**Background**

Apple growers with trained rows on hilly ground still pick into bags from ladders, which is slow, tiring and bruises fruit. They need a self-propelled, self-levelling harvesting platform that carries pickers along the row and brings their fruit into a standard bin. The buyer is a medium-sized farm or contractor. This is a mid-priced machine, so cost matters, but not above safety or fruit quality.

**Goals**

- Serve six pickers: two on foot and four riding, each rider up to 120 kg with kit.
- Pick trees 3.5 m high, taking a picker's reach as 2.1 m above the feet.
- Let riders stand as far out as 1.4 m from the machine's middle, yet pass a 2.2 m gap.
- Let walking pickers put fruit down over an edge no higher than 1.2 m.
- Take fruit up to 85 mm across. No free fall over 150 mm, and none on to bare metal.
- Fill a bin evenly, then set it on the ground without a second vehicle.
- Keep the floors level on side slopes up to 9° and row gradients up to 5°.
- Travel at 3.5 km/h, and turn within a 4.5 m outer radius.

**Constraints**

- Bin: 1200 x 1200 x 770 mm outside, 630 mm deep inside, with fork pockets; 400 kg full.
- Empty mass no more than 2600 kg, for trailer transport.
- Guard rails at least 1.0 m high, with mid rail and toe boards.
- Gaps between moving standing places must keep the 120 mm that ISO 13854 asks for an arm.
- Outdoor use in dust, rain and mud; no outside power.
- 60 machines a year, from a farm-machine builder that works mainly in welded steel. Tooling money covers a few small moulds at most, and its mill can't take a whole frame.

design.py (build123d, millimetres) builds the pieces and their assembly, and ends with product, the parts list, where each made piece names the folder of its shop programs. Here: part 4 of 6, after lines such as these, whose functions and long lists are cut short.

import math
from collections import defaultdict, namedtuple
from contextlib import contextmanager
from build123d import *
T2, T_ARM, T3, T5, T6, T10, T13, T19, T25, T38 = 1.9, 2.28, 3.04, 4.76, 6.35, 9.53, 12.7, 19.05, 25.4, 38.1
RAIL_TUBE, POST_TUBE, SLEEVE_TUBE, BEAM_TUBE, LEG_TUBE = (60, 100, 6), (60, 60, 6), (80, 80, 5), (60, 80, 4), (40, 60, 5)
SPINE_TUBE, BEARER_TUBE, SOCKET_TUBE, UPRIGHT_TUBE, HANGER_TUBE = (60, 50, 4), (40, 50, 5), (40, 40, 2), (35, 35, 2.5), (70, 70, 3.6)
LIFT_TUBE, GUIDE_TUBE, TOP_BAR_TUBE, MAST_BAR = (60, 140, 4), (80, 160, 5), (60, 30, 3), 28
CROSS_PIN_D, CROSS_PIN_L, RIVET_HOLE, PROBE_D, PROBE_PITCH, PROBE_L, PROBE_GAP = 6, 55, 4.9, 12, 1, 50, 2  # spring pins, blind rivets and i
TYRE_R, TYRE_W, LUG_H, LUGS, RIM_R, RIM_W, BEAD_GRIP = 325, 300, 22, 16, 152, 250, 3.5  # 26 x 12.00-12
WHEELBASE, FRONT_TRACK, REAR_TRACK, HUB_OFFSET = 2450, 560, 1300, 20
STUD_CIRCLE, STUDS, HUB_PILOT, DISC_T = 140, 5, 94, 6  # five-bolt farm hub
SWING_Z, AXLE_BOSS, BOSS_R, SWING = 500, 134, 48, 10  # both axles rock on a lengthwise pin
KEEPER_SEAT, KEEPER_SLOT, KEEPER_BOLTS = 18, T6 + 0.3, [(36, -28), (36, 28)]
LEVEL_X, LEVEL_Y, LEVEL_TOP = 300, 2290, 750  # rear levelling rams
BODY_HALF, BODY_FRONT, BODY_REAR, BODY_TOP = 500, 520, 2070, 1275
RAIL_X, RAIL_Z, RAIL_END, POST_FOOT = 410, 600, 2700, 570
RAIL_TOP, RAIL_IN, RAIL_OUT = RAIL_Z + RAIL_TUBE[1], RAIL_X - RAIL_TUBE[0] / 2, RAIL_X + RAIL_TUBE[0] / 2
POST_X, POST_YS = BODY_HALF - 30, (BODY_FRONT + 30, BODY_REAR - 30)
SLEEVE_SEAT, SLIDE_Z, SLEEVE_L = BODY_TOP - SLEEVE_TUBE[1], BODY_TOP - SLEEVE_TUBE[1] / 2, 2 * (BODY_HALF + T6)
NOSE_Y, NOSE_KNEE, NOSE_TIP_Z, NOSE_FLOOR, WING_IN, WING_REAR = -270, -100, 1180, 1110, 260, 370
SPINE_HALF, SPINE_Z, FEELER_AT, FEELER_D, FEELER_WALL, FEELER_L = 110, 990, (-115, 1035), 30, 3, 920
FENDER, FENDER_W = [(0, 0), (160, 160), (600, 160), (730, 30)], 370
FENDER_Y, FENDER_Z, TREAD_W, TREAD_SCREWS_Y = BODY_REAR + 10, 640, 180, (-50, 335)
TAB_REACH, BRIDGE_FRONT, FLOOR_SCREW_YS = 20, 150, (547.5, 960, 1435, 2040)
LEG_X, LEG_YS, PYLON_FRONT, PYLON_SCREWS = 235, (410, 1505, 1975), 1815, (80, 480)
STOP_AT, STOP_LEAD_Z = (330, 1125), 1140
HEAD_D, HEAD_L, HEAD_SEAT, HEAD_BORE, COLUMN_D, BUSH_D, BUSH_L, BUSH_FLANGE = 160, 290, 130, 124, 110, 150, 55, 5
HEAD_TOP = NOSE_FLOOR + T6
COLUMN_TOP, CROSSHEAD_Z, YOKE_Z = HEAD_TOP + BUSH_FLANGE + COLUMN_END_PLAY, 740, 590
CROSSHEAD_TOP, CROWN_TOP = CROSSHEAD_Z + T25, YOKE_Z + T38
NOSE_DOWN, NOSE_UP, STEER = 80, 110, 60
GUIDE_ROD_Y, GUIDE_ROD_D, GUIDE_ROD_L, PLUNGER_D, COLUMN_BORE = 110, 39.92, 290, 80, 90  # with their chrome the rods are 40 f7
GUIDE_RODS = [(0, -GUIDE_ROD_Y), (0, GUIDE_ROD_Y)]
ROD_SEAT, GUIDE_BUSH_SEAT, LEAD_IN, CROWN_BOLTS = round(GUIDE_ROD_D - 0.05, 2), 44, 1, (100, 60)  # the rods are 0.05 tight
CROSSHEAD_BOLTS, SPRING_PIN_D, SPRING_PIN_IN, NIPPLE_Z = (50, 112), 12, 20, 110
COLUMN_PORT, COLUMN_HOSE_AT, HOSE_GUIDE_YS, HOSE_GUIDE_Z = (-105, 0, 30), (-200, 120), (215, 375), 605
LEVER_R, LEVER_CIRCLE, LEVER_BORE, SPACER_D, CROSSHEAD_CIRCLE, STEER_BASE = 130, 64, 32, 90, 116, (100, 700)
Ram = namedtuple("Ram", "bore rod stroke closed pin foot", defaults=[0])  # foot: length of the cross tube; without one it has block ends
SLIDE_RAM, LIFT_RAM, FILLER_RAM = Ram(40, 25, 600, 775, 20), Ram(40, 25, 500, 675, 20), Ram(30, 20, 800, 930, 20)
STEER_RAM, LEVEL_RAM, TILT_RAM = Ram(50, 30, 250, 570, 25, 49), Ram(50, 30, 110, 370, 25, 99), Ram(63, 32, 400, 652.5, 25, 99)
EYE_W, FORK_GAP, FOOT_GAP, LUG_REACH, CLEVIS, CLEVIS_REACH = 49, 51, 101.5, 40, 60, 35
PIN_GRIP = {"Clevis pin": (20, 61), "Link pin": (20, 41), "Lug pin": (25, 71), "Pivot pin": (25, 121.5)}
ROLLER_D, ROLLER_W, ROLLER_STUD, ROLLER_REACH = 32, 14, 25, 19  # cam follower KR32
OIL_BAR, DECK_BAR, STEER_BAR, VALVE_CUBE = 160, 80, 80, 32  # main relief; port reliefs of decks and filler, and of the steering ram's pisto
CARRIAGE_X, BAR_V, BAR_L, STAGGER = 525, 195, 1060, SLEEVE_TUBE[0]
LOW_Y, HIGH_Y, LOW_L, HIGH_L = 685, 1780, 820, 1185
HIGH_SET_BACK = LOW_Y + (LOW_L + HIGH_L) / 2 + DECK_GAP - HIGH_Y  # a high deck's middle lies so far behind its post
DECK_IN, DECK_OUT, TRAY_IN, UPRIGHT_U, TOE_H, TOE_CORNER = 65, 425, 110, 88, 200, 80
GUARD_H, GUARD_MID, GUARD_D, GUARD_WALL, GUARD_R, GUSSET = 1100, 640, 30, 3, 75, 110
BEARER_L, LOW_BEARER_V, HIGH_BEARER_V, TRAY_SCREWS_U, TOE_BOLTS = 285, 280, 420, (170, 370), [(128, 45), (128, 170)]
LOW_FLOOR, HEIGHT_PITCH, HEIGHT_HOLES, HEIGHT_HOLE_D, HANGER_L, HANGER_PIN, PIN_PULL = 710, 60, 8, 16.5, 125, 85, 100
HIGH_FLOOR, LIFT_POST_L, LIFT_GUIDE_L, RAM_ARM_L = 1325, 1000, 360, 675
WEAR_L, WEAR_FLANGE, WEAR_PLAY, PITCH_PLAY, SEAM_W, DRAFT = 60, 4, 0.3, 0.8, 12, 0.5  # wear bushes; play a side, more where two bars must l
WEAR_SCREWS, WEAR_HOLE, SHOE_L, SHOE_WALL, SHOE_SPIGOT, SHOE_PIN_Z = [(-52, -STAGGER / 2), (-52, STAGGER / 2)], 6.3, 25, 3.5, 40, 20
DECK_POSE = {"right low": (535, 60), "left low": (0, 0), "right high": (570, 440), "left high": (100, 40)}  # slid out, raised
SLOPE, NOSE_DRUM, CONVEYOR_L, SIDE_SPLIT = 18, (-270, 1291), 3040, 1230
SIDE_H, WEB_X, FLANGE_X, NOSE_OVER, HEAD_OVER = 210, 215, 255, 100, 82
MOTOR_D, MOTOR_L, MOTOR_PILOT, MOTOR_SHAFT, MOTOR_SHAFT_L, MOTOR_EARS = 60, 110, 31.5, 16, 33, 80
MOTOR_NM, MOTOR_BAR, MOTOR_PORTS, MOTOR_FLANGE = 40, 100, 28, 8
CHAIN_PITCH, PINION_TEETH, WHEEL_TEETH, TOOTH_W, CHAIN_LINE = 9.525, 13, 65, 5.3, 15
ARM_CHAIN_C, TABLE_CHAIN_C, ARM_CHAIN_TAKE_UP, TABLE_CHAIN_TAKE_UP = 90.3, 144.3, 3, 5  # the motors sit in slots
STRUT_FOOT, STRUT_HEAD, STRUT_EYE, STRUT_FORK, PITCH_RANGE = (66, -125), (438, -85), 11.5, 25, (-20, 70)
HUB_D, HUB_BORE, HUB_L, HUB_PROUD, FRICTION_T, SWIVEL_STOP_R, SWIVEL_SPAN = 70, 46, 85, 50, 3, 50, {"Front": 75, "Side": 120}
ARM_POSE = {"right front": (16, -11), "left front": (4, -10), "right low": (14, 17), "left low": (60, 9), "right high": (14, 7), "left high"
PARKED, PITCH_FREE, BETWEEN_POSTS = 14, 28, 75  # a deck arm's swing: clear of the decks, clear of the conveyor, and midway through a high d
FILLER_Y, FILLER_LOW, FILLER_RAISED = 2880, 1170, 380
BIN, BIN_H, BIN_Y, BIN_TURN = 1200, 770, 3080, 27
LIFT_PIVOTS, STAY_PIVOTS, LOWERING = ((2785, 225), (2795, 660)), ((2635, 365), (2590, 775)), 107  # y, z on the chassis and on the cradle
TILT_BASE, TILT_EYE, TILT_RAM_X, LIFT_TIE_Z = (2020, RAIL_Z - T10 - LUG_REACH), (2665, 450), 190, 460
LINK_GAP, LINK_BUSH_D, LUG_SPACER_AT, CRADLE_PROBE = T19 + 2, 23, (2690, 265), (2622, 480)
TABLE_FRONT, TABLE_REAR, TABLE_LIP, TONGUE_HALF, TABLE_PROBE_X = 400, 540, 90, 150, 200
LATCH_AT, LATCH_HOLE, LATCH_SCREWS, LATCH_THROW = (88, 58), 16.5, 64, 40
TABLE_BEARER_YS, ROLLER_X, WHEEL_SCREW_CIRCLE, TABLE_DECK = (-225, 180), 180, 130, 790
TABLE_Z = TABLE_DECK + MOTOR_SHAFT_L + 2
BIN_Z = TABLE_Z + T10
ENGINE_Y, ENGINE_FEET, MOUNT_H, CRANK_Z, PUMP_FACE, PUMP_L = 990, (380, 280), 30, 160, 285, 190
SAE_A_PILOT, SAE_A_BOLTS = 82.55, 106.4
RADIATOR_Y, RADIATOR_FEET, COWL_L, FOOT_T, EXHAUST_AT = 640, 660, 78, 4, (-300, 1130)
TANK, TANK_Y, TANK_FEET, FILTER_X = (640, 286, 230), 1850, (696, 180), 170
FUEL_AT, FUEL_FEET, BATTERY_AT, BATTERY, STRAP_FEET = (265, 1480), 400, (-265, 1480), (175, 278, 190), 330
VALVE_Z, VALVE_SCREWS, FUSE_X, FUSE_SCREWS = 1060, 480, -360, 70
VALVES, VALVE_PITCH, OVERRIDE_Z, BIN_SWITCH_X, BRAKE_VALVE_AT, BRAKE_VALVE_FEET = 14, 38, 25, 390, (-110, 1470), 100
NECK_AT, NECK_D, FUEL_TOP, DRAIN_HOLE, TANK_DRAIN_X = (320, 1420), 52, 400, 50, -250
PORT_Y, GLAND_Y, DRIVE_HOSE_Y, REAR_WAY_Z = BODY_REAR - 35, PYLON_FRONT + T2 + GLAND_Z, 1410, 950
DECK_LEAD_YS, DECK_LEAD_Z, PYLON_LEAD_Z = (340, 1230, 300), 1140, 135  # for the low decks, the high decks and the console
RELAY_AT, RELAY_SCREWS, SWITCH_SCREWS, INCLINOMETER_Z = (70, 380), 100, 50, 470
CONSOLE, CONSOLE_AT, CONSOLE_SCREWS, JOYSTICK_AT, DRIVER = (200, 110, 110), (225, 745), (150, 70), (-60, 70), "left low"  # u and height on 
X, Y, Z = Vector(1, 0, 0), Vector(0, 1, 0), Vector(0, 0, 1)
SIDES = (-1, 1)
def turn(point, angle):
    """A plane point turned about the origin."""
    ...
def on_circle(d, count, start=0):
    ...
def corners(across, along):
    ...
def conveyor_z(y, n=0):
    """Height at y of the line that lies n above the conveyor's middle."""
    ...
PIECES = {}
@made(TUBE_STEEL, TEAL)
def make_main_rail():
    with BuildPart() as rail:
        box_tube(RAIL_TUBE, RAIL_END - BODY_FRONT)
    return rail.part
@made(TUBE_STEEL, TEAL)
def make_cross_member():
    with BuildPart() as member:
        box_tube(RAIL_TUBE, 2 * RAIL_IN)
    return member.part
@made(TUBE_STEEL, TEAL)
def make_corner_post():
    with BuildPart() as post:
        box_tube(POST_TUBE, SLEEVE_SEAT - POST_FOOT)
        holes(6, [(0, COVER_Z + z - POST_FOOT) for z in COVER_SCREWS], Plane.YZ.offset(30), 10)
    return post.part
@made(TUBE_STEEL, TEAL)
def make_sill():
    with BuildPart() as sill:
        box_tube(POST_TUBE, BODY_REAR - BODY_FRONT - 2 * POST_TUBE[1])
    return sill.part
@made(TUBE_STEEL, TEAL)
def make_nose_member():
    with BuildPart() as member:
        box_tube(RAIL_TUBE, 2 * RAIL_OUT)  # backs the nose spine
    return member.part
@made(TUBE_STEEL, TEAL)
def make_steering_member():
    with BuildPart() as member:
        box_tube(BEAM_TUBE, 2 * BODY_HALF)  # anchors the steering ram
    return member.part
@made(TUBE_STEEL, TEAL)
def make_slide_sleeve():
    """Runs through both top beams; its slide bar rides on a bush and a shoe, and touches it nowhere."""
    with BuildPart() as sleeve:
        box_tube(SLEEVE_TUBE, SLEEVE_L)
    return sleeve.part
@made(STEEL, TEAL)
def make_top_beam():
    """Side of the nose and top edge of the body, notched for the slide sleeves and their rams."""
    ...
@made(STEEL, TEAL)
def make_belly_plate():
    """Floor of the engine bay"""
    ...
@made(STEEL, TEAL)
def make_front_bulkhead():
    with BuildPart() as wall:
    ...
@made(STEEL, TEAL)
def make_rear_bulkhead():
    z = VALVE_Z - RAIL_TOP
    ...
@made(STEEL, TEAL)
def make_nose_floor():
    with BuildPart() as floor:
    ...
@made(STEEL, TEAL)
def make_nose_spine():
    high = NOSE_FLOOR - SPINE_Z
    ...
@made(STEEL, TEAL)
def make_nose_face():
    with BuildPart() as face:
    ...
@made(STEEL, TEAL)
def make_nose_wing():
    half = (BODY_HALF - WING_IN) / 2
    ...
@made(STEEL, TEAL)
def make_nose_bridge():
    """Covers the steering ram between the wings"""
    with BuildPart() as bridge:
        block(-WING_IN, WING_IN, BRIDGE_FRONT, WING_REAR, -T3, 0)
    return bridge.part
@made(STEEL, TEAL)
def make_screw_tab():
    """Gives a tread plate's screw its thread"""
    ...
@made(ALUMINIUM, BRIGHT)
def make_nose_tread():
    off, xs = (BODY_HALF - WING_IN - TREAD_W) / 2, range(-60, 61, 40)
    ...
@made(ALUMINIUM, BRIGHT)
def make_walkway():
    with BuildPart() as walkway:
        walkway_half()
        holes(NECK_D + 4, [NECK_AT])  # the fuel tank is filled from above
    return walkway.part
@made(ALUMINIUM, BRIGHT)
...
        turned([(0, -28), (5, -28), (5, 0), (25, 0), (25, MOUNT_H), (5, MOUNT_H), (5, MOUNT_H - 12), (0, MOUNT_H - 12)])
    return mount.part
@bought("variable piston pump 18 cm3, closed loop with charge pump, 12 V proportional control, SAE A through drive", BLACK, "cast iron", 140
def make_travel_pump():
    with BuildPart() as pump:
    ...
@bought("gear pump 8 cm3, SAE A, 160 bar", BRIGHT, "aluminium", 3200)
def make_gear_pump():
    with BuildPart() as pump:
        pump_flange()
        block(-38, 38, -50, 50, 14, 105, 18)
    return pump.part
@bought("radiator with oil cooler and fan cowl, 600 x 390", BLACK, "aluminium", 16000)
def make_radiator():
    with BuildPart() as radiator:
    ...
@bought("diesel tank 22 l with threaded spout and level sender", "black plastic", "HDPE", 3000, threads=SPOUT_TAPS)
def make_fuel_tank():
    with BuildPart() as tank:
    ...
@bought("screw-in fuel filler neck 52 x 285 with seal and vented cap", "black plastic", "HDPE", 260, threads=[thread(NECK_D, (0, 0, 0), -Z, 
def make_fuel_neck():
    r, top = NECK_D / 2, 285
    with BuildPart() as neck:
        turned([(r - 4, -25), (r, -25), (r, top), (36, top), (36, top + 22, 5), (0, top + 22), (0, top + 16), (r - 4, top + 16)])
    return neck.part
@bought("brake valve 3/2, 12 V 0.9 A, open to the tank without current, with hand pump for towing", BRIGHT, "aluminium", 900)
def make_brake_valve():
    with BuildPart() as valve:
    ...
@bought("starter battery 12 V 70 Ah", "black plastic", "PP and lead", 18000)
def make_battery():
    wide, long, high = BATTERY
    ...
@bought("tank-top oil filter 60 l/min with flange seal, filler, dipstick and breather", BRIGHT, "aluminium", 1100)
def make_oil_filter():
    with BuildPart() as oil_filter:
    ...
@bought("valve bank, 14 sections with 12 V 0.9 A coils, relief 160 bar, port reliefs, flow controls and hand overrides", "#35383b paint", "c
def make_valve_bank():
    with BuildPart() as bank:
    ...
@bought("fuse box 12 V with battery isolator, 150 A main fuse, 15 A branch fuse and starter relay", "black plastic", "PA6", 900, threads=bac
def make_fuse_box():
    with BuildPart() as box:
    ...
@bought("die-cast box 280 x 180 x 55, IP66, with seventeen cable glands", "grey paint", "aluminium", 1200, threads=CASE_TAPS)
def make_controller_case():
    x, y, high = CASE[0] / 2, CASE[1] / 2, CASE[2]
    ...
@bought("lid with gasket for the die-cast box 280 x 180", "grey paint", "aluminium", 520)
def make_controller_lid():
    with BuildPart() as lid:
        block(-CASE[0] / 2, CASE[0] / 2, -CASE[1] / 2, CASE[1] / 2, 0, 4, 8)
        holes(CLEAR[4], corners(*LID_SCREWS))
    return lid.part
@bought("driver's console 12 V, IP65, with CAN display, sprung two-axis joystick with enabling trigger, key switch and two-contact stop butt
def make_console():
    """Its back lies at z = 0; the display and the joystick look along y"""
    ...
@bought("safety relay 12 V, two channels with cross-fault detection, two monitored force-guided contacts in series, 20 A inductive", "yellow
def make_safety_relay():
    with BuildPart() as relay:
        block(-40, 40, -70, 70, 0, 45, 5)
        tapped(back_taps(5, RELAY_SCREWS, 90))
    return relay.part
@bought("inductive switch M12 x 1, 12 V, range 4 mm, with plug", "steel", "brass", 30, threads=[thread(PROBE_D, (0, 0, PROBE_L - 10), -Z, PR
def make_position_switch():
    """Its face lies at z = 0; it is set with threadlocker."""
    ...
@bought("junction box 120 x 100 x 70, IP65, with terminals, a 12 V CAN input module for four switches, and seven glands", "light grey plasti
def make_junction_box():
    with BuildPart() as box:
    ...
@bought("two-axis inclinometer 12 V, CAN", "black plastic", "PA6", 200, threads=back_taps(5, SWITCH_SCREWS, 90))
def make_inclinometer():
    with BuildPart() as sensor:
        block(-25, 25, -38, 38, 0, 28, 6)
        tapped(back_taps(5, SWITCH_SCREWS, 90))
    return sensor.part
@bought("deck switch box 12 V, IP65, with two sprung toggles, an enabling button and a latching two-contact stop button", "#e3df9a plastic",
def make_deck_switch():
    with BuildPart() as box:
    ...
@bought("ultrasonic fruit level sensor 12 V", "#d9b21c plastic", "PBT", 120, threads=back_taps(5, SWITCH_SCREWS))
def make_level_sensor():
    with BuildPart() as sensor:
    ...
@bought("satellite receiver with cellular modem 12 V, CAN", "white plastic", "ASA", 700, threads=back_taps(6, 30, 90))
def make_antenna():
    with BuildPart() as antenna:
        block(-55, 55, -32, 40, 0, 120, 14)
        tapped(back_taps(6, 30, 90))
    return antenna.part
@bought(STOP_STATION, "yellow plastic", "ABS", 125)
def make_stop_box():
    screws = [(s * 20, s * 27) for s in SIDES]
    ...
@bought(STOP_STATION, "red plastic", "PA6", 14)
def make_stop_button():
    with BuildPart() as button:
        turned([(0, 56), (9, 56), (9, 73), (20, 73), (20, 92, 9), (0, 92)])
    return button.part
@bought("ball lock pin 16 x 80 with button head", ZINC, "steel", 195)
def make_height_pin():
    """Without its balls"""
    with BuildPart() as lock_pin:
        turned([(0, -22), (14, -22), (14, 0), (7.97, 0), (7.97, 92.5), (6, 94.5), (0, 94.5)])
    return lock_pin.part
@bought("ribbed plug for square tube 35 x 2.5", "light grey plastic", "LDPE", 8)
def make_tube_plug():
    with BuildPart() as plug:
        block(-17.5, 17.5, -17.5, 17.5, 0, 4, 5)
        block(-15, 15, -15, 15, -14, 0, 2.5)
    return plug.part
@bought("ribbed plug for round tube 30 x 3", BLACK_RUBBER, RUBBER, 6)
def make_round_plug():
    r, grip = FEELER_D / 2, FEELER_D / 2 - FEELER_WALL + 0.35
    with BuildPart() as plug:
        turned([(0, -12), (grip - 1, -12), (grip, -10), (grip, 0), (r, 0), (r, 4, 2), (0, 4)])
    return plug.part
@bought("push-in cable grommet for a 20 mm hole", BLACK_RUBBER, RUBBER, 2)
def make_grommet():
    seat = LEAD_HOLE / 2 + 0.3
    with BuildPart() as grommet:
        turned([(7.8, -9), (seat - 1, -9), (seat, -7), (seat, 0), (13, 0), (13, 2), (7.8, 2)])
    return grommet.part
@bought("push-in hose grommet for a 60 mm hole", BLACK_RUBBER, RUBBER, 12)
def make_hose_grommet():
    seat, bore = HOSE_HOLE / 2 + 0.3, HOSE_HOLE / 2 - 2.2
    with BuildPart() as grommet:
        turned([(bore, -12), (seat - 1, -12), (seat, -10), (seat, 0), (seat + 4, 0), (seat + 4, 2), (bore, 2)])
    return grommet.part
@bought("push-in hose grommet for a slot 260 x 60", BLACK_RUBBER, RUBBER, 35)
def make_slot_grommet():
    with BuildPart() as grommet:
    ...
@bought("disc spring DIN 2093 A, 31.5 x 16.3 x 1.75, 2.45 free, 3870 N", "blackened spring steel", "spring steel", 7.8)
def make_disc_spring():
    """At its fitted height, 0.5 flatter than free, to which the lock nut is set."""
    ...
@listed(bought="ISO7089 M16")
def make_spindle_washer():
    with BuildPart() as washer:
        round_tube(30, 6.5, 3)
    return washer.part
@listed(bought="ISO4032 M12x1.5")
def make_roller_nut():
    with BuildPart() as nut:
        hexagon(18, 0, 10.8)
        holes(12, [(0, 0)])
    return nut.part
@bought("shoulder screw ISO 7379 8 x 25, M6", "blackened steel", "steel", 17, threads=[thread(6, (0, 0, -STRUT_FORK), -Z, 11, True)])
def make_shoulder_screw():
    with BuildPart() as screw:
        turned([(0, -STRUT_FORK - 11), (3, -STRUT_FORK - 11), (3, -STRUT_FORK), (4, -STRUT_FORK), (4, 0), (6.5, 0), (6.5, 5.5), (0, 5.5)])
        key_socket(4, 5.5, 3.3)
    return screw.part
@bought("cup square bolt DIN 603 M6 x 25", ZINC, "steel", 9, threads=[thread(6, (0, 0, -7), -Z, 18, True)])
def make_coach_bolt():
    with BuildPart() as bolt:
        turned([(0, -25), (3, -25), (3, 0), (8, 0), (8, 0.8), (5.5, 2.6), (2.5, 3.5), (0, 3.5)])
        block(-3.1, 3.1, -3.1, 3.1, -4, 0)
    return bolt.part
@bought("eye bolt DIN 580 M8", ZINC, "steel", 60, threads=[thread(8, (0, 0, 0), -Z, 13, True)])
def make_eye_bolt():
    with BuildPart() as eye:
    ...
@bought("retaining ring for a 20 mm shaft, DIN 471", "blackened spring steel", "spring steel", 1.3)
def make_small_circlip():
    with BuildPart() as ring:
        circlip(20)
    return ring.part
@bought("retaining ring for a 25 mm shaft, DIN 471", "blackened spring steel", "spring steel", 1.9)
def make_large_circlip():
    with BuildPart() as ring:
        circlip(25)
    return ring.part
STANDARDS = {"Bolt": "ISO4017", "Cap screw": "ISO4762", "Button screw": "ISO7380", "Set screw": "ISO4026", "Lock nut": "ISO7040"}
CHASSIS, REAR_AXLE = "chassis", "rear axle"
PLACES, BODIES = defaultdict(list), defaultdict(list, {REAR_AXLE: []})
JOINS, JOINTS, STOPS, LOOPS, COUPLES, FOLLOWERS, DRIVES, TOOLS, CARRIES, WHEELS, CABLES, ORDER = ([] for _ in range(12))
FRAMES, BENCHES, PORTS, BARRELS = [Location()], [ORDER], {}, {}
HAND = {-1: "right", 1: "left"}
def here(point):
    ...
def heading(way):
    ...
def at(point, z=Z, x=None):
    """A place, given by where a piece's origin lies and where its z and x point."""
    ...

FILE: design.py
def way_in(way, travel):
    """One straight move, several from the place outward, or none for a belt or chain that is joined in place."""
    if isinstance(way, list):
        return {"path": [heading(move) for move in way]}
    return {"from": heading(way), "travel": travel} if way else {"in_place": "wound"}  # belts are spliced and chains closed by a link in place


@contextmanager
def within(place):
    FRAMES.append(FRAMES[-1] * place)
    yield
    FRAMES.pop()


@contextmanager
def aside(name, way=Z, travel=4000, **more):
    """What is put inside is built on a bench of its own, and then comes from this way."""
    BENCHES.append([])
    yield
    steps = BENCHES.pop()
    BENCHES[-1] += [{"group": name, "steps": steps}, {"put": ["@" + name], **way_in(way, travel), **more}]


def put_unit(parts, way=Z, travel=2500):
    """One step that brings the parts (piece, place, body) together."""
    names = []
    for piece, place, body in parts:
        PLACES[piece].append(FRAMES[-1] * place)
        names.append(f"{piece}-{len(PLACES[piece])}")
        BODIES[body].append(names[-1])
    BENCHES[-1].append({"put": names, **way_in(way, travel)})
    return names


def put(piece, place, body=CHASSIS, way=Z, travel=2500, **joins):
    name, = put_unit([(piece, place, body)], way, travel)
    for how, others in joins.items():
        JOINS.extend([name, other, how] for other in ([others] if isinstance(others, str) else others))
    return name

def screw(kind, d, length, point, way, body=CHASSIS, path=None):
    """A standard screw whose head bears at the point and looks along way; in a tapped hole it is set with threadlocker"""
    piece = f"{kind} M{d}x{length}"
    PIECES[piece] = {"bought": f"{STANDARDS[kind]} M{d}x{length}"}
    return put(piece, at(point, way), body, path or way, length + (40 if kind == "Set screw" else 3))


def lock_nut(d, point, way, body=CHASSIS, path=None):
    PIECES[f"Lock nut M{d}"] = {"bought": f"{STANDARDS['Lock nut']} M{d}"}
    return put(f"Lock nut M{d}", at(point, way), body, path or way, 2 * d)


def ball_bearing(number, point, way, seat, housing, shaft):
    rings = [(f"Outer ring {number}", at(point, way), housing), (f"Inner ring {number}", at(point, way), shaft)]
    PIECES.update({piece: {"bought": f"BEARING {number}"} for piece, _, _ in rings})
    outer, inner = put_unit(rings, way, 60)
    JOINS.append([outer, seat, "press"])
    return inner


def hub_bearings(top, hub, housing, shaft):
    return [ball_bearing("6205", (0, 0, z), way, hub, housing, shaft) for z, way in ((top - 16, Z), (top - HUB_L + 15, -Z))]


def pinned(piece, middle, way, body, ring_path=None):
    """A pin that goes in against way, and its circlip."""
    d, grip = PIN_GRIP[piece]
    name = put(piece, at(Vector(middle) + way * grip / 2, -way), body, way, grip + 10)
    put("Small circlip" if d == 20 else "Large circlip", at(Vector(middle) - way * (grip / 2 + 0.05), -way), body, ring_path or -way, 8, snap=name)


def fit_switch(name, face, way, body=CHASSIS):
    """An inductive switch, whose plug looks along way."""
    put("Position switch", at(face, way), body, way, PROBE_L)
    PORTS[name] = PLACES["Position switch"][-1]


def joint(kind, name, on, point, way, span=None, **more):
    """Unless it is named, the body that moves takes the joint's name."""
    JOINTS.append({"name": name, "type": kind, "on": on, "moves": name, "at": here(point), "axis": heading(way), **({"range": sorted(span)} if span else {}), **more})
    return JOINTS[-1]


def stops(name, span, *between):
    STOPS.extend({"joint": name, "at": end, "between": list(between)} for end in span)


def drive(name, by, rated, peak, speed, **more):
    DRIVES.append({"joint": name, "by": list(by), "rated": round(rated), "peak": round(peak), "speed": speed, **more})


def ram_force(ram, bar=OIL_BAR):
    """Newtons as it pulls and as it pushes."""
    return [bar / 10 * math.pi / 4 * (ram.bore ** 2 - d ** 2) for d in (ram.rod, 0)]


def belt_torque(in_series):
    """Newton metres of a motor that shares the oil's pressure with others, and the most that it is rated for."""
    return MOTOR_NM * OIL_BAR / MOTOR_BAR / in_series, MOTOR_NM


def put_ram(name, piece, ram, foot, head, pin_way, on, moves, way, travel=2500):
    """A ram that is pinned to one body by its barrel and to another by its rod; one with cross tubes swings on its pins."""
    length, along = math.dist(foot, head), (Vector(head) - Vector(foot)).normalized()
    barrel, piston = (f"{name} barrel", f"{name} rod") if ram.foot else (on, moves)
    places = [at(eye, along, pin_way.cross(along)) for eye in (foot, head)]
    parts = put_unit([(f"{piece} barrel", places[0], barrel), (f"{piece} rod", places[1], piston)], way, travel)
    PORTS[name], BARRELS[name] = FRAMES[-1] * places[0] * ram_valve(ram), barrel
    if ram.foot:
        joint("hinge", barrel, on, foot, pin_way)
        joint("slide", piston, barrel, head, along, (round(ram.closed - length, 2), round(ram.closed + ram.stroke - length, 2)))
        LOOPS.append({"between": [piston, moves], "at": here(head), "axis": heading(pin_way)})
    return parts


def slide_lines():
    """Side and y of each deck's middle."""
    return [(side, y - STAGGER * (side > 0)) for y in (LOW_Y, HIGH_Y) for side in SIDES]


STEER_Z = COLUMN_TOP + T10 + FORK_GAP / 2
RAM_EYE_U = DECK_IN + 30 - GUIDE_TUBE[0] / 2 - CLEVIS_REACH
ANCHOR_X = CARRIAGE_X + RAM_EYE_U - SLIDE_RAM.closed
FORK_SIDE, FOOT_SIDE, STRUT_SIDE = (FORK_GAP + T10) / 2, (FOOT_GAP + T10) / 2, (STRUT_FORK - T6) / 2


def weld_chassis():
    rails = [put("Main rail", at((-RAIL_X, RAIL_END, RAIL_Z + 50), -Y))]
    members = [put("Cross member", at((-RAIL_IN, y, RAIL_Z + 50), X), weld=rails) for y in POST_YS]
    rails.append(put("Main rail", at((RAIL_X, RAIL_END, RAIL_Z + 50), -Y), weld=members))
    for s in SIDES:
        put("Ram bridge", Pos(0, LEVEL_Y + s * FOOT_SIDE, LEVEL_TOP), weld=rails)
    with aside("axle hangers"):
        hangers = [put("Axle hanger", at((0, WHEELBASE - HANGER_GAP / 2, SWING_Z), -Y, Z), weld=rails)]
        ribs = [put("Hanger rib", Pos(s * 100, WHEELBASE, HANGER_TOP), weld=hangers) for s in SIDES]
        hangers.append(put("Axle hanger", at((0, WHEELBASE + HANGER_GAP / 2, SWING_Z), Y, Z), weld=rails + ribs))
        put("Hanger cap", Pos(0, WHEELBASE, HANGER_TOP), weld=hangers + rails)
    for side, rail in zip(SIDES, rails):
        outer = put("Tilt lug", Pos(side * (LINK_X + LINK_SIDE), 0, 0), way=Y, weld=[rail, hangers[1]])
        spacer = put("Lug spacer", at((side * LINK_X - LINK_GAP / 2, *LUG_SPACER_AT), X, Vector(0, *turn((1, 0), -30))), way=Y, weld=outer)
        put("Tilt lug", Pos(side * (LINK_X - LINK_SIDE), 0, 0), way=Y, weld=[spacer, hangers[1]])
    belly = put("Belly plate", Pos(0, BODY_FRONT, RAIL_Z), way=-Z, weld=rails + members)
    for s in SIDES:
        put("Ram lug", at((TILT_RAM_X + s * FOOT_SIDE, *TILT_BASE), X, -Z), way=-Z, weld=belly)
    posts = {}
    for side, rail in zip(SIDES, rails):
        posts[side] = [put("Corner post", at((side * POST_X, y, POST_FOOT), Z, X * side), weld=rail) for y in POST_YS]
        put("Sill", at((side * POST_X, POST_YS[1] - 30, RAIL_Z + 30), -Y), way=X * side, weld=posts[side])
    front, rear = zip(*posts.values())
    member = put("Nose member", at((-RAIL_OUT, POST_YS[0], NOSE_FLOOR - 50), X), weld=front)
    beams = {s: put("Top beam", Pos(s * (BODY_HALF + T6 / 2) - T6 / 2, 0, NOSE_FLOOR), way=X * s, weld=posts[s]) for s in SIDES}
    wall = put("Front bulkhead", Pos(0, BODY_FRONT, RAIL_Z), way=-Y, weld=[*front, member])
    back = put("Rear bulkhead", Pos(0, BODY_REAR, RAIL_TOP), weld=rear)
    with aside("nose", -Y):  # small enough for the mill, which finishes the head's seats after these welds
        floor = put("Nose floor", Pos(0, 0, NOSE_FLOOR), weld=[*beams.values(), wall])
        spine = put("Nose spine", Pos(0, 0, SPINE_Z), way=-Y, weld=[floor, wall])
        head = put("Steering head", Pos(0, 0, HEAD_TOP - HEAD_L), way=-Z, weld=[floor, spine])
    feeler = put("Feeler bar", at((-FEELER_L / 2, *FEELER_AT), X), way=X, weld=spine)
    face = put("Nose face", Pos(0, NOSE_Y, SPINE_Z), way=-Y, weld=[floor, spine])
    anchor = put("Steering member", at((-BODY_HALF, STEER_BASE[1] + LUG_REACH + 30, SLEEVE_SEAT - 40), X), weld=beams.values())
    for s in SIDES:
        put("Ram lug", at((*STEER_BASE, STEER_Z + s * FORK_SIDE), Z, -Y), weld=anchor)
    sleeves = {}
    for side, y in slide_lines():
        for v in (-BAR_V, BAR_V):
            neighbour = [sleeves[y + v + STAGGER]] if side > 0 else []
            sleeves[y + v] = put("Slide sleeve", at((-side * SLEEVE_L / 2, y + v, SLIDE_Z), X * side, Z), weld=[*beams.values(), *neighbour])
        put("Ram anchor", at((side * ANCHOR_X, y, SLIDE_Z), -Z, X * side))
    for k, (side, y) in enumerate(slide_lines()):
        JOINS.append([f"Ram anchor-{k + 1}", sleeves[y - side * (BAR_V - STAGGER)], "weld"])
    wings = []
    for side in SIDES:
        with aside(f"{HAND[side]} nose wing"), within(Pos(side * (BODY_HALF + WING_IN) / 2, 0, BODY_TOP)):
            wings.append(put("Nose wing", Pos(), weld=beams[side]))
            for y in TREAD_SCREWS_Y:
                put("Screw tab", Pos(0, y, -T3), way=-Z, weld=wings[-1])
        for y in FLOOR_SCREW_YS:
            put("Screw tab", Pos(side * (BODY_HALF - TAB_REACH), y, BODY_TOP), weld=beams[side])
    bridge = put("Nose bridge", Pos(0, 0, BODY_TOP), weld=wings)
    for side, rail in zip(SIDES, rails):
        inner = put("Fender wall", Pos(side * (RAIL_OUT + T3 / 2), FENDER_Y, FENDER_Z), way=X * side, weld=rail)
        put("Fender", Pos(side * (RAIL_OUT + FENDER_W / 2), FENDER_Y, FENDER_Z), weld=inner)
        for piece, y in zip(("Front leg", "Middle leg", "Rear leg"), LEG_YS):
            post = put(piece, Pos(side * LEG_X, y, BODY_TOP), weld=sleeves[y])
            put("Leg pad", Pos(side * LEG_X, y, conveyor_z(y, -SIDE_H / 2 - T10)) * Rot(SLOPE, 0, 0), weld=post)
            if piece == "Front leg":
                put("Leg web", Pos(side * LEG_X, 0, BODY_TOP), way=-Y, weld=[post, bridge])
    for side in SIDES:
        put("Round plug", at((side * FEELER_L / 2, *FEELER_AT), X * side), way=X * side, press=feeler)
        for y in DECK_LEAD_YS:
            put("Grommet", at((side * (BODY_HALF + T6), y, DECK_LEAD_Z), X * side), way=X * side, press=beams[side])
    put("Grommet", at((STOP_AT[0], NOSE_Y, STOP_LEAD_Z), Y), way=[Y * 60, X * -150, Z * 1500], press=face)
    put("Slot grommet", at((0, DRIVE_HOSE_Y, RAIL_Z - T10), -Z, Y), way=-Z, press=belly)
    put("Slot grommet", at((0, BODY_REAR + T6, REAR_WAY_Z), Y), way=Y, press=back)
    put("Hose grommet", at((*COLUMN_HOSE_AT, NOSE_FLOOR), -Z), way=-Z, press=floor)
    put("Grease nipple", at((HEAD_D / 2, 0, HEAD_TOP - HEAD_L + NIPPLE_Z), X), way=X, travel=10)
    return head


def bay_path(rise, x):
    """Up or down, then out through the side of the engine bay."""
    return [Z * rise, X * math.copysign(1500, x)]


def floor_bolts(d, length, points, z):
    for x, y in points:
        screw("Bolt", d, length, (x, y, z), Z, path=bay_path(115, x))


def fit_power_pack():
    put("Radiator", Pos(0, RADIATOR_Y, RAIL_Z), way=[Z * 10, Y * 500, Z * 1500])
    floor_bolts(8, 12, [(s * RADIATOR_FEET / 2, RADIATOR_Y) for s in SIDES], RAIL_Z + FOOT_T)
    put("Brake valve", Pos(*BRAKE_VALVE_AT, RAIL_Z), way=bay_path(110, -1))
    floor_bolts(8, 12, [(BRAKE_VALVE_AT[0], BRAKE_VALVE_AT[1] + s * BRAKE_VALVE_FEET / 2) for s in SIDES], RAIL_Z + FOOT_T)
    with within(Pos(0, ENGINE_Y, RAIL_Z + MOUNT_H)):
        for x, y in corners(*ENGINE_FEET):
            put("Engine mount", Pos(x, y, -MOUNT_H), way=bay_path(135, x))
        put("Engine", Pos(), way=[Z * 5, Y * 40, Z * 15, Y * 147, Z * 1500])
        floor_bolts(10, 20, corners(*ENGINE_FEET), 10)
        for piece, y in (("Travel pump", PUMP_FACE), ("Gear pump", PUMP_FACE + PUMP_L)):
            put(piece, at((0, y, CRANK_Z), Y, -X), way=[Y * 40, X * 1500])
            for s in SIDES:
                screw("Bolt", 10, 30, (s * SAE_A_BOLTS / 2, y + 14, CRANK_Z), Y)
        put("Silencer", Pos(MUFFLER_X, 0, MUFFLER_Z), way=[Z * 80, Y * 60, Z * 1500])
        for s in SIDES:
            screw("Bolt", 8, 20, (MUFFLER_X - 8, s * 40, MUFFLER_Z), -X)
    with within(Pos(0, TANK_Y, RAIL_Z)):
        with aside("oil tank", bay_path(110, -1)):
            top = 12 + TANK[2]
            trough = put("Tank trough", Pos(0, 0, 12))
            put("Drain boss", Pos(TANK_DRAIN_X, 0, 12), way=-Z, weld=trough)
            lid = put("Tank lid", Pos(0, 0, top), weld=trough)
            for s in SIDES:
                put("Tank end", at((s * TANK[0] / 2, 0, 0), Z, X * s), way=X * s, weld=[trough, lid])
            for s in SIDES:
                put("Oil filter", Pos(s * FILTER_X, 0, top + T10))
            for point in corners(2 * FILTER_X, 100):
                screw("Bolt", 8, 20, (*point, top + T10 + 10), Z)  # their threads are sealed
        floor_bolts(8, 12, corners(*TANK_FEET), T3)
        put("Drain plug", at((TANK_DRAIN_X, 0, 12 - T10), -Z), way=-Z, travel=30)
    put("Valve bank", at((0, BODY_REAR, VALVE_Z), -Y), way=[Y * -420, *bay_path(-50, -1)])
    put("Fuse box", at((FUSE_X, BODY_REAR, VALVE_Z), -Y), way=[Y * -100, *bay_path(-50, -1)])
    for s in SIDES:
        screw("Bolt", 8, 20, (s * VALVE_SCREWS / 2, BODY_REAR + T6, VALVE_Z), Y)
        screw("Button screw", 5, 16, (FUSE_X, BODY_REAR + T6, VALVE_Z + s * FUSE_SCREWS / 2), Y)
    put("Deck switch", at((BIN_SWITCH_X, BODY_REAR + T6, VALVE_Z), Y, -X), way=Y)  # for the bin change
    for s in SIDES:
        screw("Button screw", 5, 16, (BIN_SWITCH_X + s * SWITCH_SCREWS / 2, BODY_REAR, VALVE_Z), -Y)
    put("Fuel tank", Pos(*FUEL_AT, RAIL_Z), way=bay_path(105, 1))
    floor_bolts(8, 12, [(FUEL_AT[0], FUEL_AT[1] + s * FUEL_FEET / 2) for s in SIDES], RAIL_Z + FOOT_T)
    put("Battery", Pos(*BATTERY_AT, RAIL_Z), way=bay_path(110, -1))
    put("Battery strap", Pos(*BATTERY_AT, RAIL_Z), way=bay_path(220, -1))
    floor_bolts(8, 12, [(BATTERY_AT[0], BATTERY_AT[1] + s * STRAP_FEET / 2) for s in SIDES], RAIL_Z + T2)


def axle_with_wheels(end, piece, track, body, carrier):
    """The axle's middle is the frame's origin."""
    faces = {side: at((side * (track / 2 + HUB_OFFSET), 0, 0), X * side, Z) for side in SIDES}
    names = {side: f"{HAND[side]} {end} wheel" for side in SIDES}
    with aside(f"{end} axle with its bushes", -Z):
        housing, *hubs = put_unit([(piece, Rot(0, 0, 180 * (end == "rear")), body)] + [("Wheel hub", faces[s], names[s]) for s in SIDES], -Z)
        with within(Pos(0, 0, SWING_Z - TYRE_R) * Rot(0, 0, 180 * (end == "rear"))):
            for s in SIDES:
                put("Axle bush", at(Y * s * AXLE_BOSS / 2, Y * s), body, Y * s, press=housing)
            put("Grease nipple", at(X * BOSS_R, X), body, X, 10)
    with within(at((0, 0, SWING_Z - TYRE_R), Y, Z)):
        put("Axle pin", Pos(), carrier, Z, 220)
        put("Keeper plate", Pos(0, 0, HANGER_OUT), carrier, [X * 10, Z * 30, Y * 200])
        for point in KEEPER_BOLTS:
            screw("Bolt", 8, 20, (*point, HANGER_OUT + T6), Z, carrier)
    for side, hub in zip(SIDES, hubs):
        wheel, middle = names[side], (side * track / 2, 0, 0)
        with aside(wheel, X * side):
            rim = put("Rim", at(middle, X * side, Z), wheel)
            tyre = put("Tyre", at(middle, -X, -Z), wheel, X * side, press=rim)  # its beads are seated by the air inside
        with within(faces[side]):
            for point in on_circle(STUD_CIRCLE, STUDS):
                screw("Bolt", 16, 25, (*point, DISC_T), Z, wheel)
        joint("hinge", wheel, body, middle, X)
        drive(wheel, (housing, hub), 770, 1010, 200, brake=True)  # one motor and brake serve both wheels through the differential
        WHEELS.append([wheel, tyre])
    return housing


def fit_running_gear(head):
    put("Column bush", at((0, 0, HEAD_TOP + BUSH_FLANGE), -Z), press=head)
    put("Column bush", Pos(0, 0, HEAD_TOP - HEAD_L - BUSH_FLANGE), way=-Z, press=head)
    steer, lift, swing, level = "steering", "nose levelling", "front axle swing", "rear levelling"
    with aside("steering column", -Z):
        ram = put_unit([("Column barrel", Pos(0, 0, CROSSHEAD_TOP), steer), ("Column rod", Pos(0, 0, CROWN_TOP), lift)])
        crosshead = put("Crosshead", Pos(0, 0, CROSSHEAD_Z), steer, [Z * -5, X * -400])
        for point in corners(*CROSSHEAD_BOLTS):
            screw("Bolt", 12, 40, (*point, CROSSHEAD_Z), -Z, steer, [Z * -43, Y * math.copysign(400, point[1])])
        for point in on_circle(CROSSHEAD_CIRCLE, 2, 90):
            put("Short spring pin", at((*point, CROSSHEAD_TOP + SPRING_PIN_IN), -Z), steer, [Z * -48, Y * math.copysign(400, point[1])], press=[crosshead, ram[0]])  # gripped by their own spring
        for point in GUIDE_RODS:
            put("Guide bush", Pos(*point, CROSSHEAD_TOP), steer, press=crosshead)
        with aside("axle fork", -Z):
            crown = put("Fork crown", Pos(0, 0, YOKE_Z), lift)
            cheeks = [put("Fork cheek", at((0, s * HANGER_GAP / 2, SWING_Z), Y * s, Z), lift, -Z, weld=crown) for s in SIDES]
            guide = put("Hose guide", Pos(0, 0, HOSE_GUIDE_Z), lift, Y, weld=crown)
            for y in HOSE_GUIDE_YS:
                put("Hose grommet", Pos(0, y, HOSE_GUIDE_Z + T10), lift, press=guide)
            for point in GUIDE_RODS:
                put("Guide rod", Pos(*point, YOKE_Z), lift, press=crown)
        for point in corners(*CROWN_BOLTS):
            screw("Cap screw", 16, 55, (*point, YOKE_Z), -Z, lift)
    put("Steering lever", Pos(0, 0, COLUMN_TOP), steer)
    spacer = put("Lever spacer", Pos(0, 0, COLUMN_TOP + T10), steer)
    foot, eye = (*STEER_BASE, STEER_Z), (LEVER_R, 0, STEER_Z)
    steering_ram = put_ram("steering ram", "Steering ram", STEER_RAM, foot, eye, Z, CHASSIS, steer, [Y * -60, Z * 6, Y * -1500])
    put("Steering lever", Pos(0, 0, STEER_Z + FORK_GAP / 2), steer)
    for point in on_circle(LEVER_CIRCLE, 4, 45):
        screw("Cap screw", 12, 90, (*point, STEER_Z + FORK_GAP / 2 + T10), Z, steer)
    for point in on_circle(LEVER_CIRCLE, 4):  # they carry the steering torque
        put("Long spring pin", Pos(*point, COLUMN_TOP - SPRING_PIN_IN), steer, press=[spacer, ram[0]])
    pinned("Lug pin", foot, Z, CHASSIS, bay_path(-20, 1))
    pinned("Lug pin", eye, Z, steer)
    joint("hinge", steer, CHASSIS, (0, 0, HEAD_TOP - 20), Z, (-STEER, STEER))
    torque = max(ram_force(STEER_RAM, STEER_BAR)) * LEVER_R / 1000  # the rod side's relief is set for the same force
    drive(steer, steering_ram, 0.45 * torque, torque, 15)  # at full lock; straight ahead
    joint("slide", lift, steer, (0, 0, CROSSHEAD_Z + 50), -Z, (-NOSE_DOWN, NOSE_UP))
    stops(lift, (-NOSE_DOWN, NOSE_UP), *ram)
    drive(lift, ram, *ram_force(Ram(COLUMN_BORE, PLUNGER_D, NOSE_DOWN + NOSE_UP, 0, 0)), 50, brake=True)

    with within(Pos(0, 0, TYRE_R)):
        axle = axle_with_wheels("front", "Front axle", FRONT_TRACK, swing, lift)
    joint("hinge", swing, lift, (0, 0, SWING_Z), Y, (-SWING, SWING), holds_by="load")  # it follows the slope of the ground
    stops(swing, (-SWING, SWING), axle, cheeks[0])

    with within(Pos(0, WHEELBASE, TYRE_R)):
        axle_with_wheels("rear", "Rear axle", REAR_TRACK, REAR_AXLE, CHASSIS)
    joint("hinge", level, REAR_AXLE, (0, WHEELBASE, SWING_Z), Y, (-SWING, SWING), moves=CHASSIS)
    for side in SIDES:
        foot, eye = (side * LEVEL_X, LEVEL_Y, LEVEL_TOP), (side * LEVEL_X, LEVEL_Y, TYRE_R)
        parts = put_ram(f"{HAND[side]} levelling ram", "Levelling ram", LEVEL_RAM, foot, eye, Y * side, CHASSIS, REAR_AXLE, Z)
        pinned("Pivot pin", foot, -Y, CHASSIS)
        pinned("Lug pin", eye, -Y, REAR_AXLE, [Y * 20, Z * -1500])
    torque = sum(ram_force(LEVEL_RAM)) * LEVEL_X / 1000
    drive(level, parts, 0.8 * torque, torque, 2, brake=True)


def fit_table(table, rings):
    """The turntable with its spindle and chain wheel; the origin lies on its underside."""
    disc = put("Turntable", Pos(), table)
    put("Swivel spindle", Pos(), table, -Z, weld=disc, press=rings)  # a push fit
    put("Switch target", Pos(TABLE_PROBE_X, 0, -T10), table, -Z, weld=disc)
    wheel = put("Chain wheel", Pos(0, 0, -WHEEL_HUB_H), table, -Z)
    for point in on_circle(WHEEL_SCREW_CIRCLE, 4):
        screw("Bolt", 8, 30, (*point, -WHEEL_HUB_H - 1), -Z, table)
    return disc, wheel


def fit_latch(side, table):
    latch = f"{HAND[side]} bin latch"
    with within(Pos(0, BIN_Y, TABLE_Z) * Rot(0, 0, BIN_TURN) * at((side * TABLE_OUT, *LATCH_AT), X * side)):
        parts = put_unit([("Latch body", Pos(), table), ("Latch bolt", Pos(), latch)], travel=200)
        for point in on_circle(LATCH_SCREWS, 2):
            screw("Bolt", 8, 20, (*point, 6), Z, table)
        joint("slide", latch, table, (0, 0, 15), Z, (0, LATCH_THROW), holds_by=parts)
        stops(latch, (0, LATCH_THROW), *parts)


def fit_cradle(tilt, table):
    pinion, top = "turntable motor", TABLE_Z - TABLE_DECK
    bearers = [put("Cradle bearer", at((-RAIL_IN, BIN_Y + TABLE_BEARER_YS[0], CRADLE_Z), X), tilt)]
    beams = [put("Tilt beam", at((s * (RAIL_IN - POST_TUBE[0] / 2), CRADLE_FRONT + POST_TUBE[0], CRADLE_Z), Y), tilt, weld=bearers) for s in SIDES]
    bearers.append(put("Cradle bearer", at((-RAIL_IN, BIN_Y + TABLE_BEARER_YS[1], CRADLE_Z), X), tilt, weld=beams))
    for x, beside in corners(2 * LINK_X, 2 * LINK_SIDE):
        put("Cradle horn", Pos(x + beside, 0, 0), tilt, -Y, weld=bearers[0])
    with within(Pos(0, BIN_Y, TABLE_DECK)):
        deck = put("Table deck", Pos(), tilt, weld=bearers)
        hub = put("Swivel hub", Pos(0, 0, top - FRICTION_T), tilt, weld=deck)
        lugs = [(Vector(s * ROLLER_X, y, 0).normalized(), Vector(s * ROLLER_X, y, ROLLER_REACH), bearer) for s in SIDES for y, bearer in zip(TABLE_BEARER_YS, bearers)]
        for way, point, bearer in lugs:
            put("Roller lug", at(point + way * 5, way, Z), tilt, weld=bearer)
        for way, point, _ in lugs:
            put("Roller", at(point + way * 5, way, Z), tilt, way, 30)
            put("Roller nut", at(point + way * (5 - T13), -way, Z), tilt, -way, 20)
        rings = hub_bearings(top - FRICTION_T, hub, tilt, table)
        motor = Pos(0, -TABLE_CHAIN_C, 0)
        parts = put_unit([("Motor", motor, tilt), ("Motor shaft", motor, pinion)], -Z)
        PORTS[pinion] = PLACES["Motor"][-1]
        for s in SIDES:
            put("Coach bolt", Pos(s * MOTOR_EARS / 2, -TABLE_CHAIN_C, T6), tilt, travel=30)
        small = fit_sprocket(motor * Pos(0, 0, CHAIN_LINE), pinion)
        fit_switch("table square", (TABLE_PROBE_X, 0, top - T10 - PROBE_GAP), -Z, tilt)
        with aside("turntable"), within(Pos(0, 0, top) * Rot(0, 0, BIN_TURN)):
            disc, big = fit_table(table, rings)
        put("Spindle washer", at((0, 0, top - FRICTION_T - HUB_L), -Z), table, -Z, 40)
        lock_nut(16, (0, 0, top - FRICTION_T - HUB_L - 3), -Z, table)  # run up until the table has no play on its rollers, and no tighter
        loop = put("Table chain", at((0, 0, CHAIN_LINE), Z, -Y), tilt, None)
        for s in SIDES:  # tightened from below, with the chain taut
            lock_nut(6, (s * MOTOR_EARS / 2, -TABLE_CHAIN_C, -MOTOR_FLANGE), -Z, tilt)
        joint("hinge", table, tilt, (0, 0, 0), Z)
        joint("hinge", pinion, tilt, (0, -TABLE_CHAIN_C, 0), Z)
    COUPLES.append({"follows": pinion, "drive": table, "between": [small, big], "belt": loop})
    torque = MOTOR_NM * WHEEL_TEETH / PINION_TEETH
    drive(table, parts, 0.9 * torque, torque, 30)
    return disc


def fit_link(piece, pivots, side, body, way, **joins):
    foot, head = (Vector(side * LINK_X, *pivot) for pivot in pivots)
    bar = put(piece, at(foot, (head - foot).normalized(), X), body, way, **joins)
    for point in (foot, head):
        put("Link bush", at(point, X), body, X * side, 40, press=bar)


def fit_turntable():
    """Lift arms and stays carry the cradle back over the fenders and down, until the bin leans 16 degrees with its rear edge at the ground.

    Its latches are then drawn and the machine drives out from under it; an empty bin is pushed on at the same height.
    """
    lowering, tilt, table = "bin lowering", "bin tilt", "bin rotation"
    foot, eye = (TILT_RAM_X, *TILT_BASE), (TILT_RAM_X, *TILT_EYE)
    ram = put_ram("tilt ram", "Tilt ram", TILT_RAM, foot, eye, X, CHASSIS, lowering, (Vector(eye) - Vector(foot)).normalized(), 800)
    pinned("Pivot pin", foot, X, CHASSIS)
    with aside("lift arms", Y):
        tie = put("Lift tie", at((T19 / 2 - LINK_X, LIFT_PIVOTS[0][0], LIFT_TIE_Z), X), lowering)
        for s in SIDES:
            put("Lift lever", Pos(Vector(eye) + X * s * FORK_SIDE), lowering, -Y, weld=tie)
        for side in SIDES:
            fit_link("Lift arm", LIFT_PIVOTS, side, lowering, X * side, weld=tie)
    pinned("Lug pin", eye, -X, lowering)
    for side in SIDES:
        stay = f"{HAND[side]} bin stay"
        pinned("Link pin", (side * LINK_X, *LIFT_PIVOTS[0]), X * -side, CHASSIS)
        with aside(stay, Y, 60):
            fit_link("Lift stay", STAY_PIVOTS, side, stay, Z)
        pinned("Link pin", (side * LINK_X, *STAY_PIVOTS[0]), X * -side, CHASSIS)
        joint("hinge", stay, CHASSIS, (side * LINK_X, *STAY_PIVOTS[0]), -X)
        LOOPS.append({"between": [stay, tilt], "at": [side * LINK_X, *STAY_PIVOTS[1]], "axis": list(X)})
    fit_switch("cradle up", (LINK_X - T19 / 2 - PROBE_GAP, *CRADLE_PROBE), -X)
    with aside("tilt frame"):
        disc = fit_cradle(tilt, table)
    for side in SIDES:
        for pivots in (LIFT_PIVOTS, STAY_PIVOTS):
            pinned("Link pin", (side * LINK_X, *pivots[1]), X * -side, tilt)
    joint("hinge", lowering, CHASSIS, (0, *LIFT_PIVOTS[0]), -X, (0, LOWERING), after={"filler lift": FILLER_RAM.stroke - FILLER_RAISED, table: -BIN_TURN})
    joint("hinge", tilt, lowering, (0, *LIFT_PIVOTS[1]), -X)
    pull = ram_force(TILT_RAM)[0]
    drive(lowering, ram, 0.11 * pull, 0.25 * pull, 10, brake=True)  # the ram's least and greatest lever in metres
    put("Bin", Pos(0, BIN_Y, BIN_Z) * Rot(0, 0, BIN_TURN), table, rests=disc)
    for side in SIDES:
        fit_latch(side, table)
    TOOLS.append({"on": disc, "at": [0, BIN_Y, BIN_Z], "payload_kg": 400})
    CARRIES.append({"on": [disc], "newtons": 4000})


def fit_sprocket(place, body):
    with within(place):
        name = put("Sprocket", Pos(), body, travel=40)
        screw("Set screw", 6, 6, (-14, 0, SPROCKET_SCREW_Z), -X, body)
    return name


def deck_frame(length, bearer_v, body):
    """The origin lies under the deck's floor, on the carriage's inner face."""
    spine = put("Low spine" if length == LOW_L else "High spine", at((DECK_IN + 30, length / 2, -25), -Y), body)
    for v in (-bearer_v, bearer_v) + (0,) * (length == HIGH_L):
        put("Deck bearer", at((DECK_IN + 60, v, -25), X), body, weld=spine)
    sockets = []
    for s in SIDES:
        sockets.append(put("Rail socket", Pos(UPRIGHT_U, s * upright_v(length), 0), body, weld=spine))
        put("Toe tab", Pos(0, s * (length / 2 - T3 - T10 / 2), 0), body, weld=sockets[-1])
    put("Low toe board" if length == LOW_L else "High toe board", Pos(INNER_TOE_U, 0, 0), body, weld=[spine, *sockets])
    return spine


def fit_console(guard, body):
    put("Console plate", Pos(), body, -Y, weld=guard)
    put("Console", at((CONSOLE_AT[0], T5 / 2, CONSOLE_AT[1]), Y, -X), body, Y, 100)
    for u, z in CONSOLE_HOLES:
        screw("Button screw", 5, 12, (u, -T5 / 2, z), -Y, body)


def deck_top(name, size, length, bearer_v, side, body):
    floor = put(f"{size} tray", Pos(), body, X)
    for u in TRAY_SCREWS_U:
        for s in SIDES:
            screw("Button screw", 5, 8, (u, s * bearer_v, T3), Z, body)
    for u, z in TOE_BOLTS:
        for s in SIDES:
            screw("Bolt", 8, 12, (u, s * length / 2, z), Y * s, body)
    v, face, top = upright_v(length), UPRIGHT_U + UPRIGHT_TUBE[0] / 2, GUARD_H - GUARD_D / 2
    with aside(f"{name} guard rail"):
        uprights = [put("Rail upright", Pos(UPRIGHT_U, -v, 0), body)]
        back = put(f"{size} back rail", at((UPRIGHT_U, UPRIGHT_TUBE[1] / 2 - v, top), Y), body, weld=uprights)
        uprights.append(put("Rail upright", Pos(UPRIGHT_U, v, 0), body, weld=back))
        mid_rail, rail = (put(f"{size} hoop", Pos(face, 0, z), body, X, weld=uprights) for z in (GUARD_MID, top))
        for s, upright in zip(SIDES, uprights):
            put("Rail gusset", Pos(face, s * v, top - GUARD_D / 2), body, Y * s, weld=[upright, rail])
        if name == DRIVER:
            with within(Pos(0, -v, 0)):
                fit_console([uprights[0], mid_rail], body)
        for s, upright in zip(SIDES, uprights):
            put("Tube plug", Pos(UPRIGHT_U, s * v, GUARD_H + 5), body, press=upright)
        looks = Y * (-side if size == "Low" else side)
        middle = Vector(face + GUSSET / 2, -side * v, top - (GUARD_D + GUSSET) / 2)
        put("Deck switch", at(middle + looks * T3 / 2, looks, Z.cross(looks)), body, looks, 100)
        for s in SIDES:
            screw("Button screw", 5, 12, middle + X * s * SWITCH_SCREWS / 2 - looks * T3 / 2, -looks, body)
    for s in SIDES:  # snug only: they work as pins
        screw("Bolt", 8, 50, (UPRIGHT_U, s * length / 2, TOE_H - 40), Y * s, body)
        lock_nut(8, (UPRIGHT_U, s * (length / 2 - SOCKET_TUBE[1]), TOE_H - 40), Y * -s, body, [Y * -s * 200, X * 50, Z * 1500])
    TOOLS.append({"on": floor, "at": here(((TRAY_IN + DECK_OUT) / 2, 0, T3)), "payload_kg": 120})
    CARRIES.append({"on": [floor], "newtons": 1200})


def deck_place(side, y):
    name = f"{HAND[side]} {'low' if y <= LOW_Y else 'high'}"
    return name, at((side * (CARRIAGE_X + DECK_POSE[name][0]), y, 0), Z, X * side)


def swung(name, side, out):
    return {f"{name} arm swivel": side * (ARM_POSE[name][0] - out)} if out != ARM_POSE[name][0] else {}


def slid_out(name):
    return {f"{name} deck slide": SLIDE_RAM.stroke - DECK_POSE[name][0]}


def slide_cleared(side):
    """The low arm parked; a high arm that reaches through the guard is turned midway between its posts."""
    low, high = (f"{HAND[side]} {level}" for level in ("low", "high"))
    return swung(low, side, PARKED) | swung(high, side, BETWEEN_POSTS if ARM_POSE[high][0] > PARKED else PARKED)


def arms_swung_in(side, out):
    """With the decks slid out, both arms of a side swing in past the guards' rear posts."""
    low, high = (f"{HAND[side]} {level}" for level in ("low", "high"))
    return slid_out(low) | slid_out(high) | swung(low, side, out) | swung(high, side, out)


def fit_carriage(side, y):
    name, place = deck_place(side, y)
    slide, (out, _) = f"{name} deck slide", DECK_POSE[name]
    with within(place):
        foot, eye = (ANCHOR_X - CARRIAGE_X - out, 0, SLIDE_Z), (RAM_EYE_U, 0, SLIDE_Z)
        ram = put_ram(f"{name} slide ram", "Slide ram", SLIDE_RAM, foot, eye, -Z, CHASSIS, slide, [X * 60, Z * 1500])
        pinned("Clevis pin", foot, Z, CHASSIS, bay_path(-100, 1))
        with aside(f"{name} carriage", X):
            beam = put("Carriage beam", at(eye, Z, -X), slide)
            bars = [put("Slide bar", at((60 - BAR_L, s * BAR_V, SLIDE_Z), X), slide, weld=beam) for s in SIDES]
            mouths = [at((SLEEVE_L / 2 - CARRIAGE_X - out, s * BAR_V, SLIDE_Z), X, Z) for s in SIDES]
            if y <= LOW_Y:
                posts = [put("Drop post", Pos(30, s * BAR_V, LOW_FLOOR - 50), slide, -Z, weld=bar) for s, bar in zip(SIDES, bars)]
                for s, post in zip(SIDES, posts):
                    put("Post plug", Pos(30, s * BAR_V, LOW_FLOOR - 47), slide, -Z, weld=post)
            else:
                put("Lift guide", Pos(DECK_IN + 30, 0, GUIDE_TOP - LIFT_GUIDE_L), slide, X, weld=beam)
                posts = [put("Ram arm", Pos(30, BAR_V, SLIDE_Z - 30 - RAM_ARM_L), slide, -Z, weld=bars[1])]
                put("Clevis", at((60 + CLEVIS_REACH, BAR_V, LIFT_FOOT), Y), slide, X, weld=posts)
                for z, way in ((GUIDE_TOP, Z), (GUIDE_TOP - LIFT_GUIDE_L, -Z)):
                    with within(at((DECK_IN + 30, 0, z), way)):
                        put("Lift bush", Pos(), slide)
                        screw("Button screw", 6, 8, (GUIDE_TUBE[0] / 2, 0, -WEAR_L / 2), X, slide)
            for s, bar, mouth in zip(SIDES, bars, mouths):
                put("Slide bush", mouth, CHASSIS, -X)
                put("Slide shoe", at((60 - BAR_L, s * BAR_V, SLIDE_Z), X, Z), slide, -X)
                put("Cross pin", at((60 - BAR_L + SHOE_PIN_Z, s * BAR_V, SLIDE_Z), Y), slide, Y * s, press=bar)
        for mouth in mouths:
            with within(mouth):
                for point in WEAR_SCREWS:
                    screw("Button screw", 6, 10, (*point, WEAR_FLANGE), Z)  # snug only: they keep the bush from creeping out
        pinned("Clevis pin", eye, Z, slide)
        span = (-out, SLIDE_RAM.stroke - out)
        joint("slide", slide, CHASSIS, (-out - 100, BAR_V, SLIDE_Z), X, span, after=slide_cleared(side) if y > LOW_Y else {})
        stops(slide, span, *ram)
        drive(slide, ram, *ram_force(SLIDE_RAM, DECK_BAR), 100, brake=True)
    return bars[0], posts[0]


GUIDE_TOP, LIFT_EYE = SLIDE_Z + CLEVIS / 2, -SPINE_TUBE[1] - CLEVIS_REACH

LIFT_FOOT = HIGH_FLOOR + LIFT_EYE - LIFT_RAM.closed


def fit_low_deck(side, y, bar, post):
    name, place = deck_place(side, y)
    slide, deck, raised = f"{name} deck slide", f"{name} deck height", DECK_POSE[name][1]
    with within(place * Pos(0, 0, LOW_FLOOR + raised)):
        with aside(f"{name} deck", -Z):
            spine = deck_frame(LOW_L, LOW_BEARER_V, deck)
            hangers = [put("Deck hanger", Pos(30, s * BAR_V, -50), deck, weld=spine) for s in SIDES]
        pins = {}
        for s, end in zip(SIDES, "ab"):
            body, point = f"{name} deck pin {end}", (30, s * (BAR_V + 35), HANGER_PIN - 50)
            pins[body] = put("Height pin", at(point, Y * -s), body, Y * s, PIN_PULL)
            joint("slide", body, deck, point, Y * s, (0, PIN_PULL), comes_out=True)
            stops(body, [0], pins[body], hangers[s > 0])
            foot = put("Post foot", Pos(30, s * BAR_V, -50 - raised), slide, -Z, 100)
            screw("Bolt", 10, 20, (30, s * BAR_V, -50 - raised - T6), -Z, slide)
        deck_top(name, "Low", LOW_L, LOW_BEARER_V, side, deck)
        low, high = -raised, (HEIGHT_HOLES - 1) * HEIGHT_PITCH - raised
        joint("slide", deck, slide, (30, BAR_V, 0), Z, (low, high), after=dict.fromkeys(pins, PIN_PULL) | {f"{name} arm pitch": PITCH_RANGE[1] - ARM_POSE[name][1]}, holds_by=[pins[f"{name} deck pin a"], post])
        stops(deck, [low], hangers[1], foot)
        stops(deck, [high], hangers[0], bar)


def fit_high_deck(side, y):
    name, place = deck_place(side, y)
    slide, deck, raised = f"{name} deck slide", f"{name} deck lift", DECK_POSE[name][1]
    with within(place * Pos(0, 0, HIGH_FLOOR + raised)):
        foot, eye = (DECK_IN + 30, BAR_V, LIFT_FOOT - HIGH_FLOOR - raised), (DECK_IN + 30, BAR_V, LIFT_EYE)
        middle = Pos(0, side * HIGH_SET_BACK, 0)
        with aside(f"{name} deck"):
            with within(middle):
                spine = deck_frame(HIGH_L, HIGH_BEARER_V, deck)
            put("Lift post", Pos(DECK_IN + 30, 0, -50 - LIFT_POST_L), deck, -Z, weld=spine)
            put("Clevis", at(eye, Y, -Z), deck, -Z, weld=spine)
        ram = put_ram(f"{name} lift ram", "Lift ram", LIFT_RAM, foot, eye, Y, slide, deck, X)
        pinned("Clevis pin", foot, Y, slide)
        pinned("Clevis pin", eye, Y, deck)
        with within(middle):
            deck_top(name, "High", HIGH_L, HIGH_BEARER_V, side, deck)
        span = (-raised, LIFT_RAM.stroke - raised)
        joint("slide", deck, slide, (DECK_IN + 30, 0, -raised - 200), Z, span, after=arms_swung_in(side, PARKED))
        stops(deck, span, *ram)
        drive(deck, ram, *ram_force(LIFT_RAM, DECK_BAR), 100, brake=True)
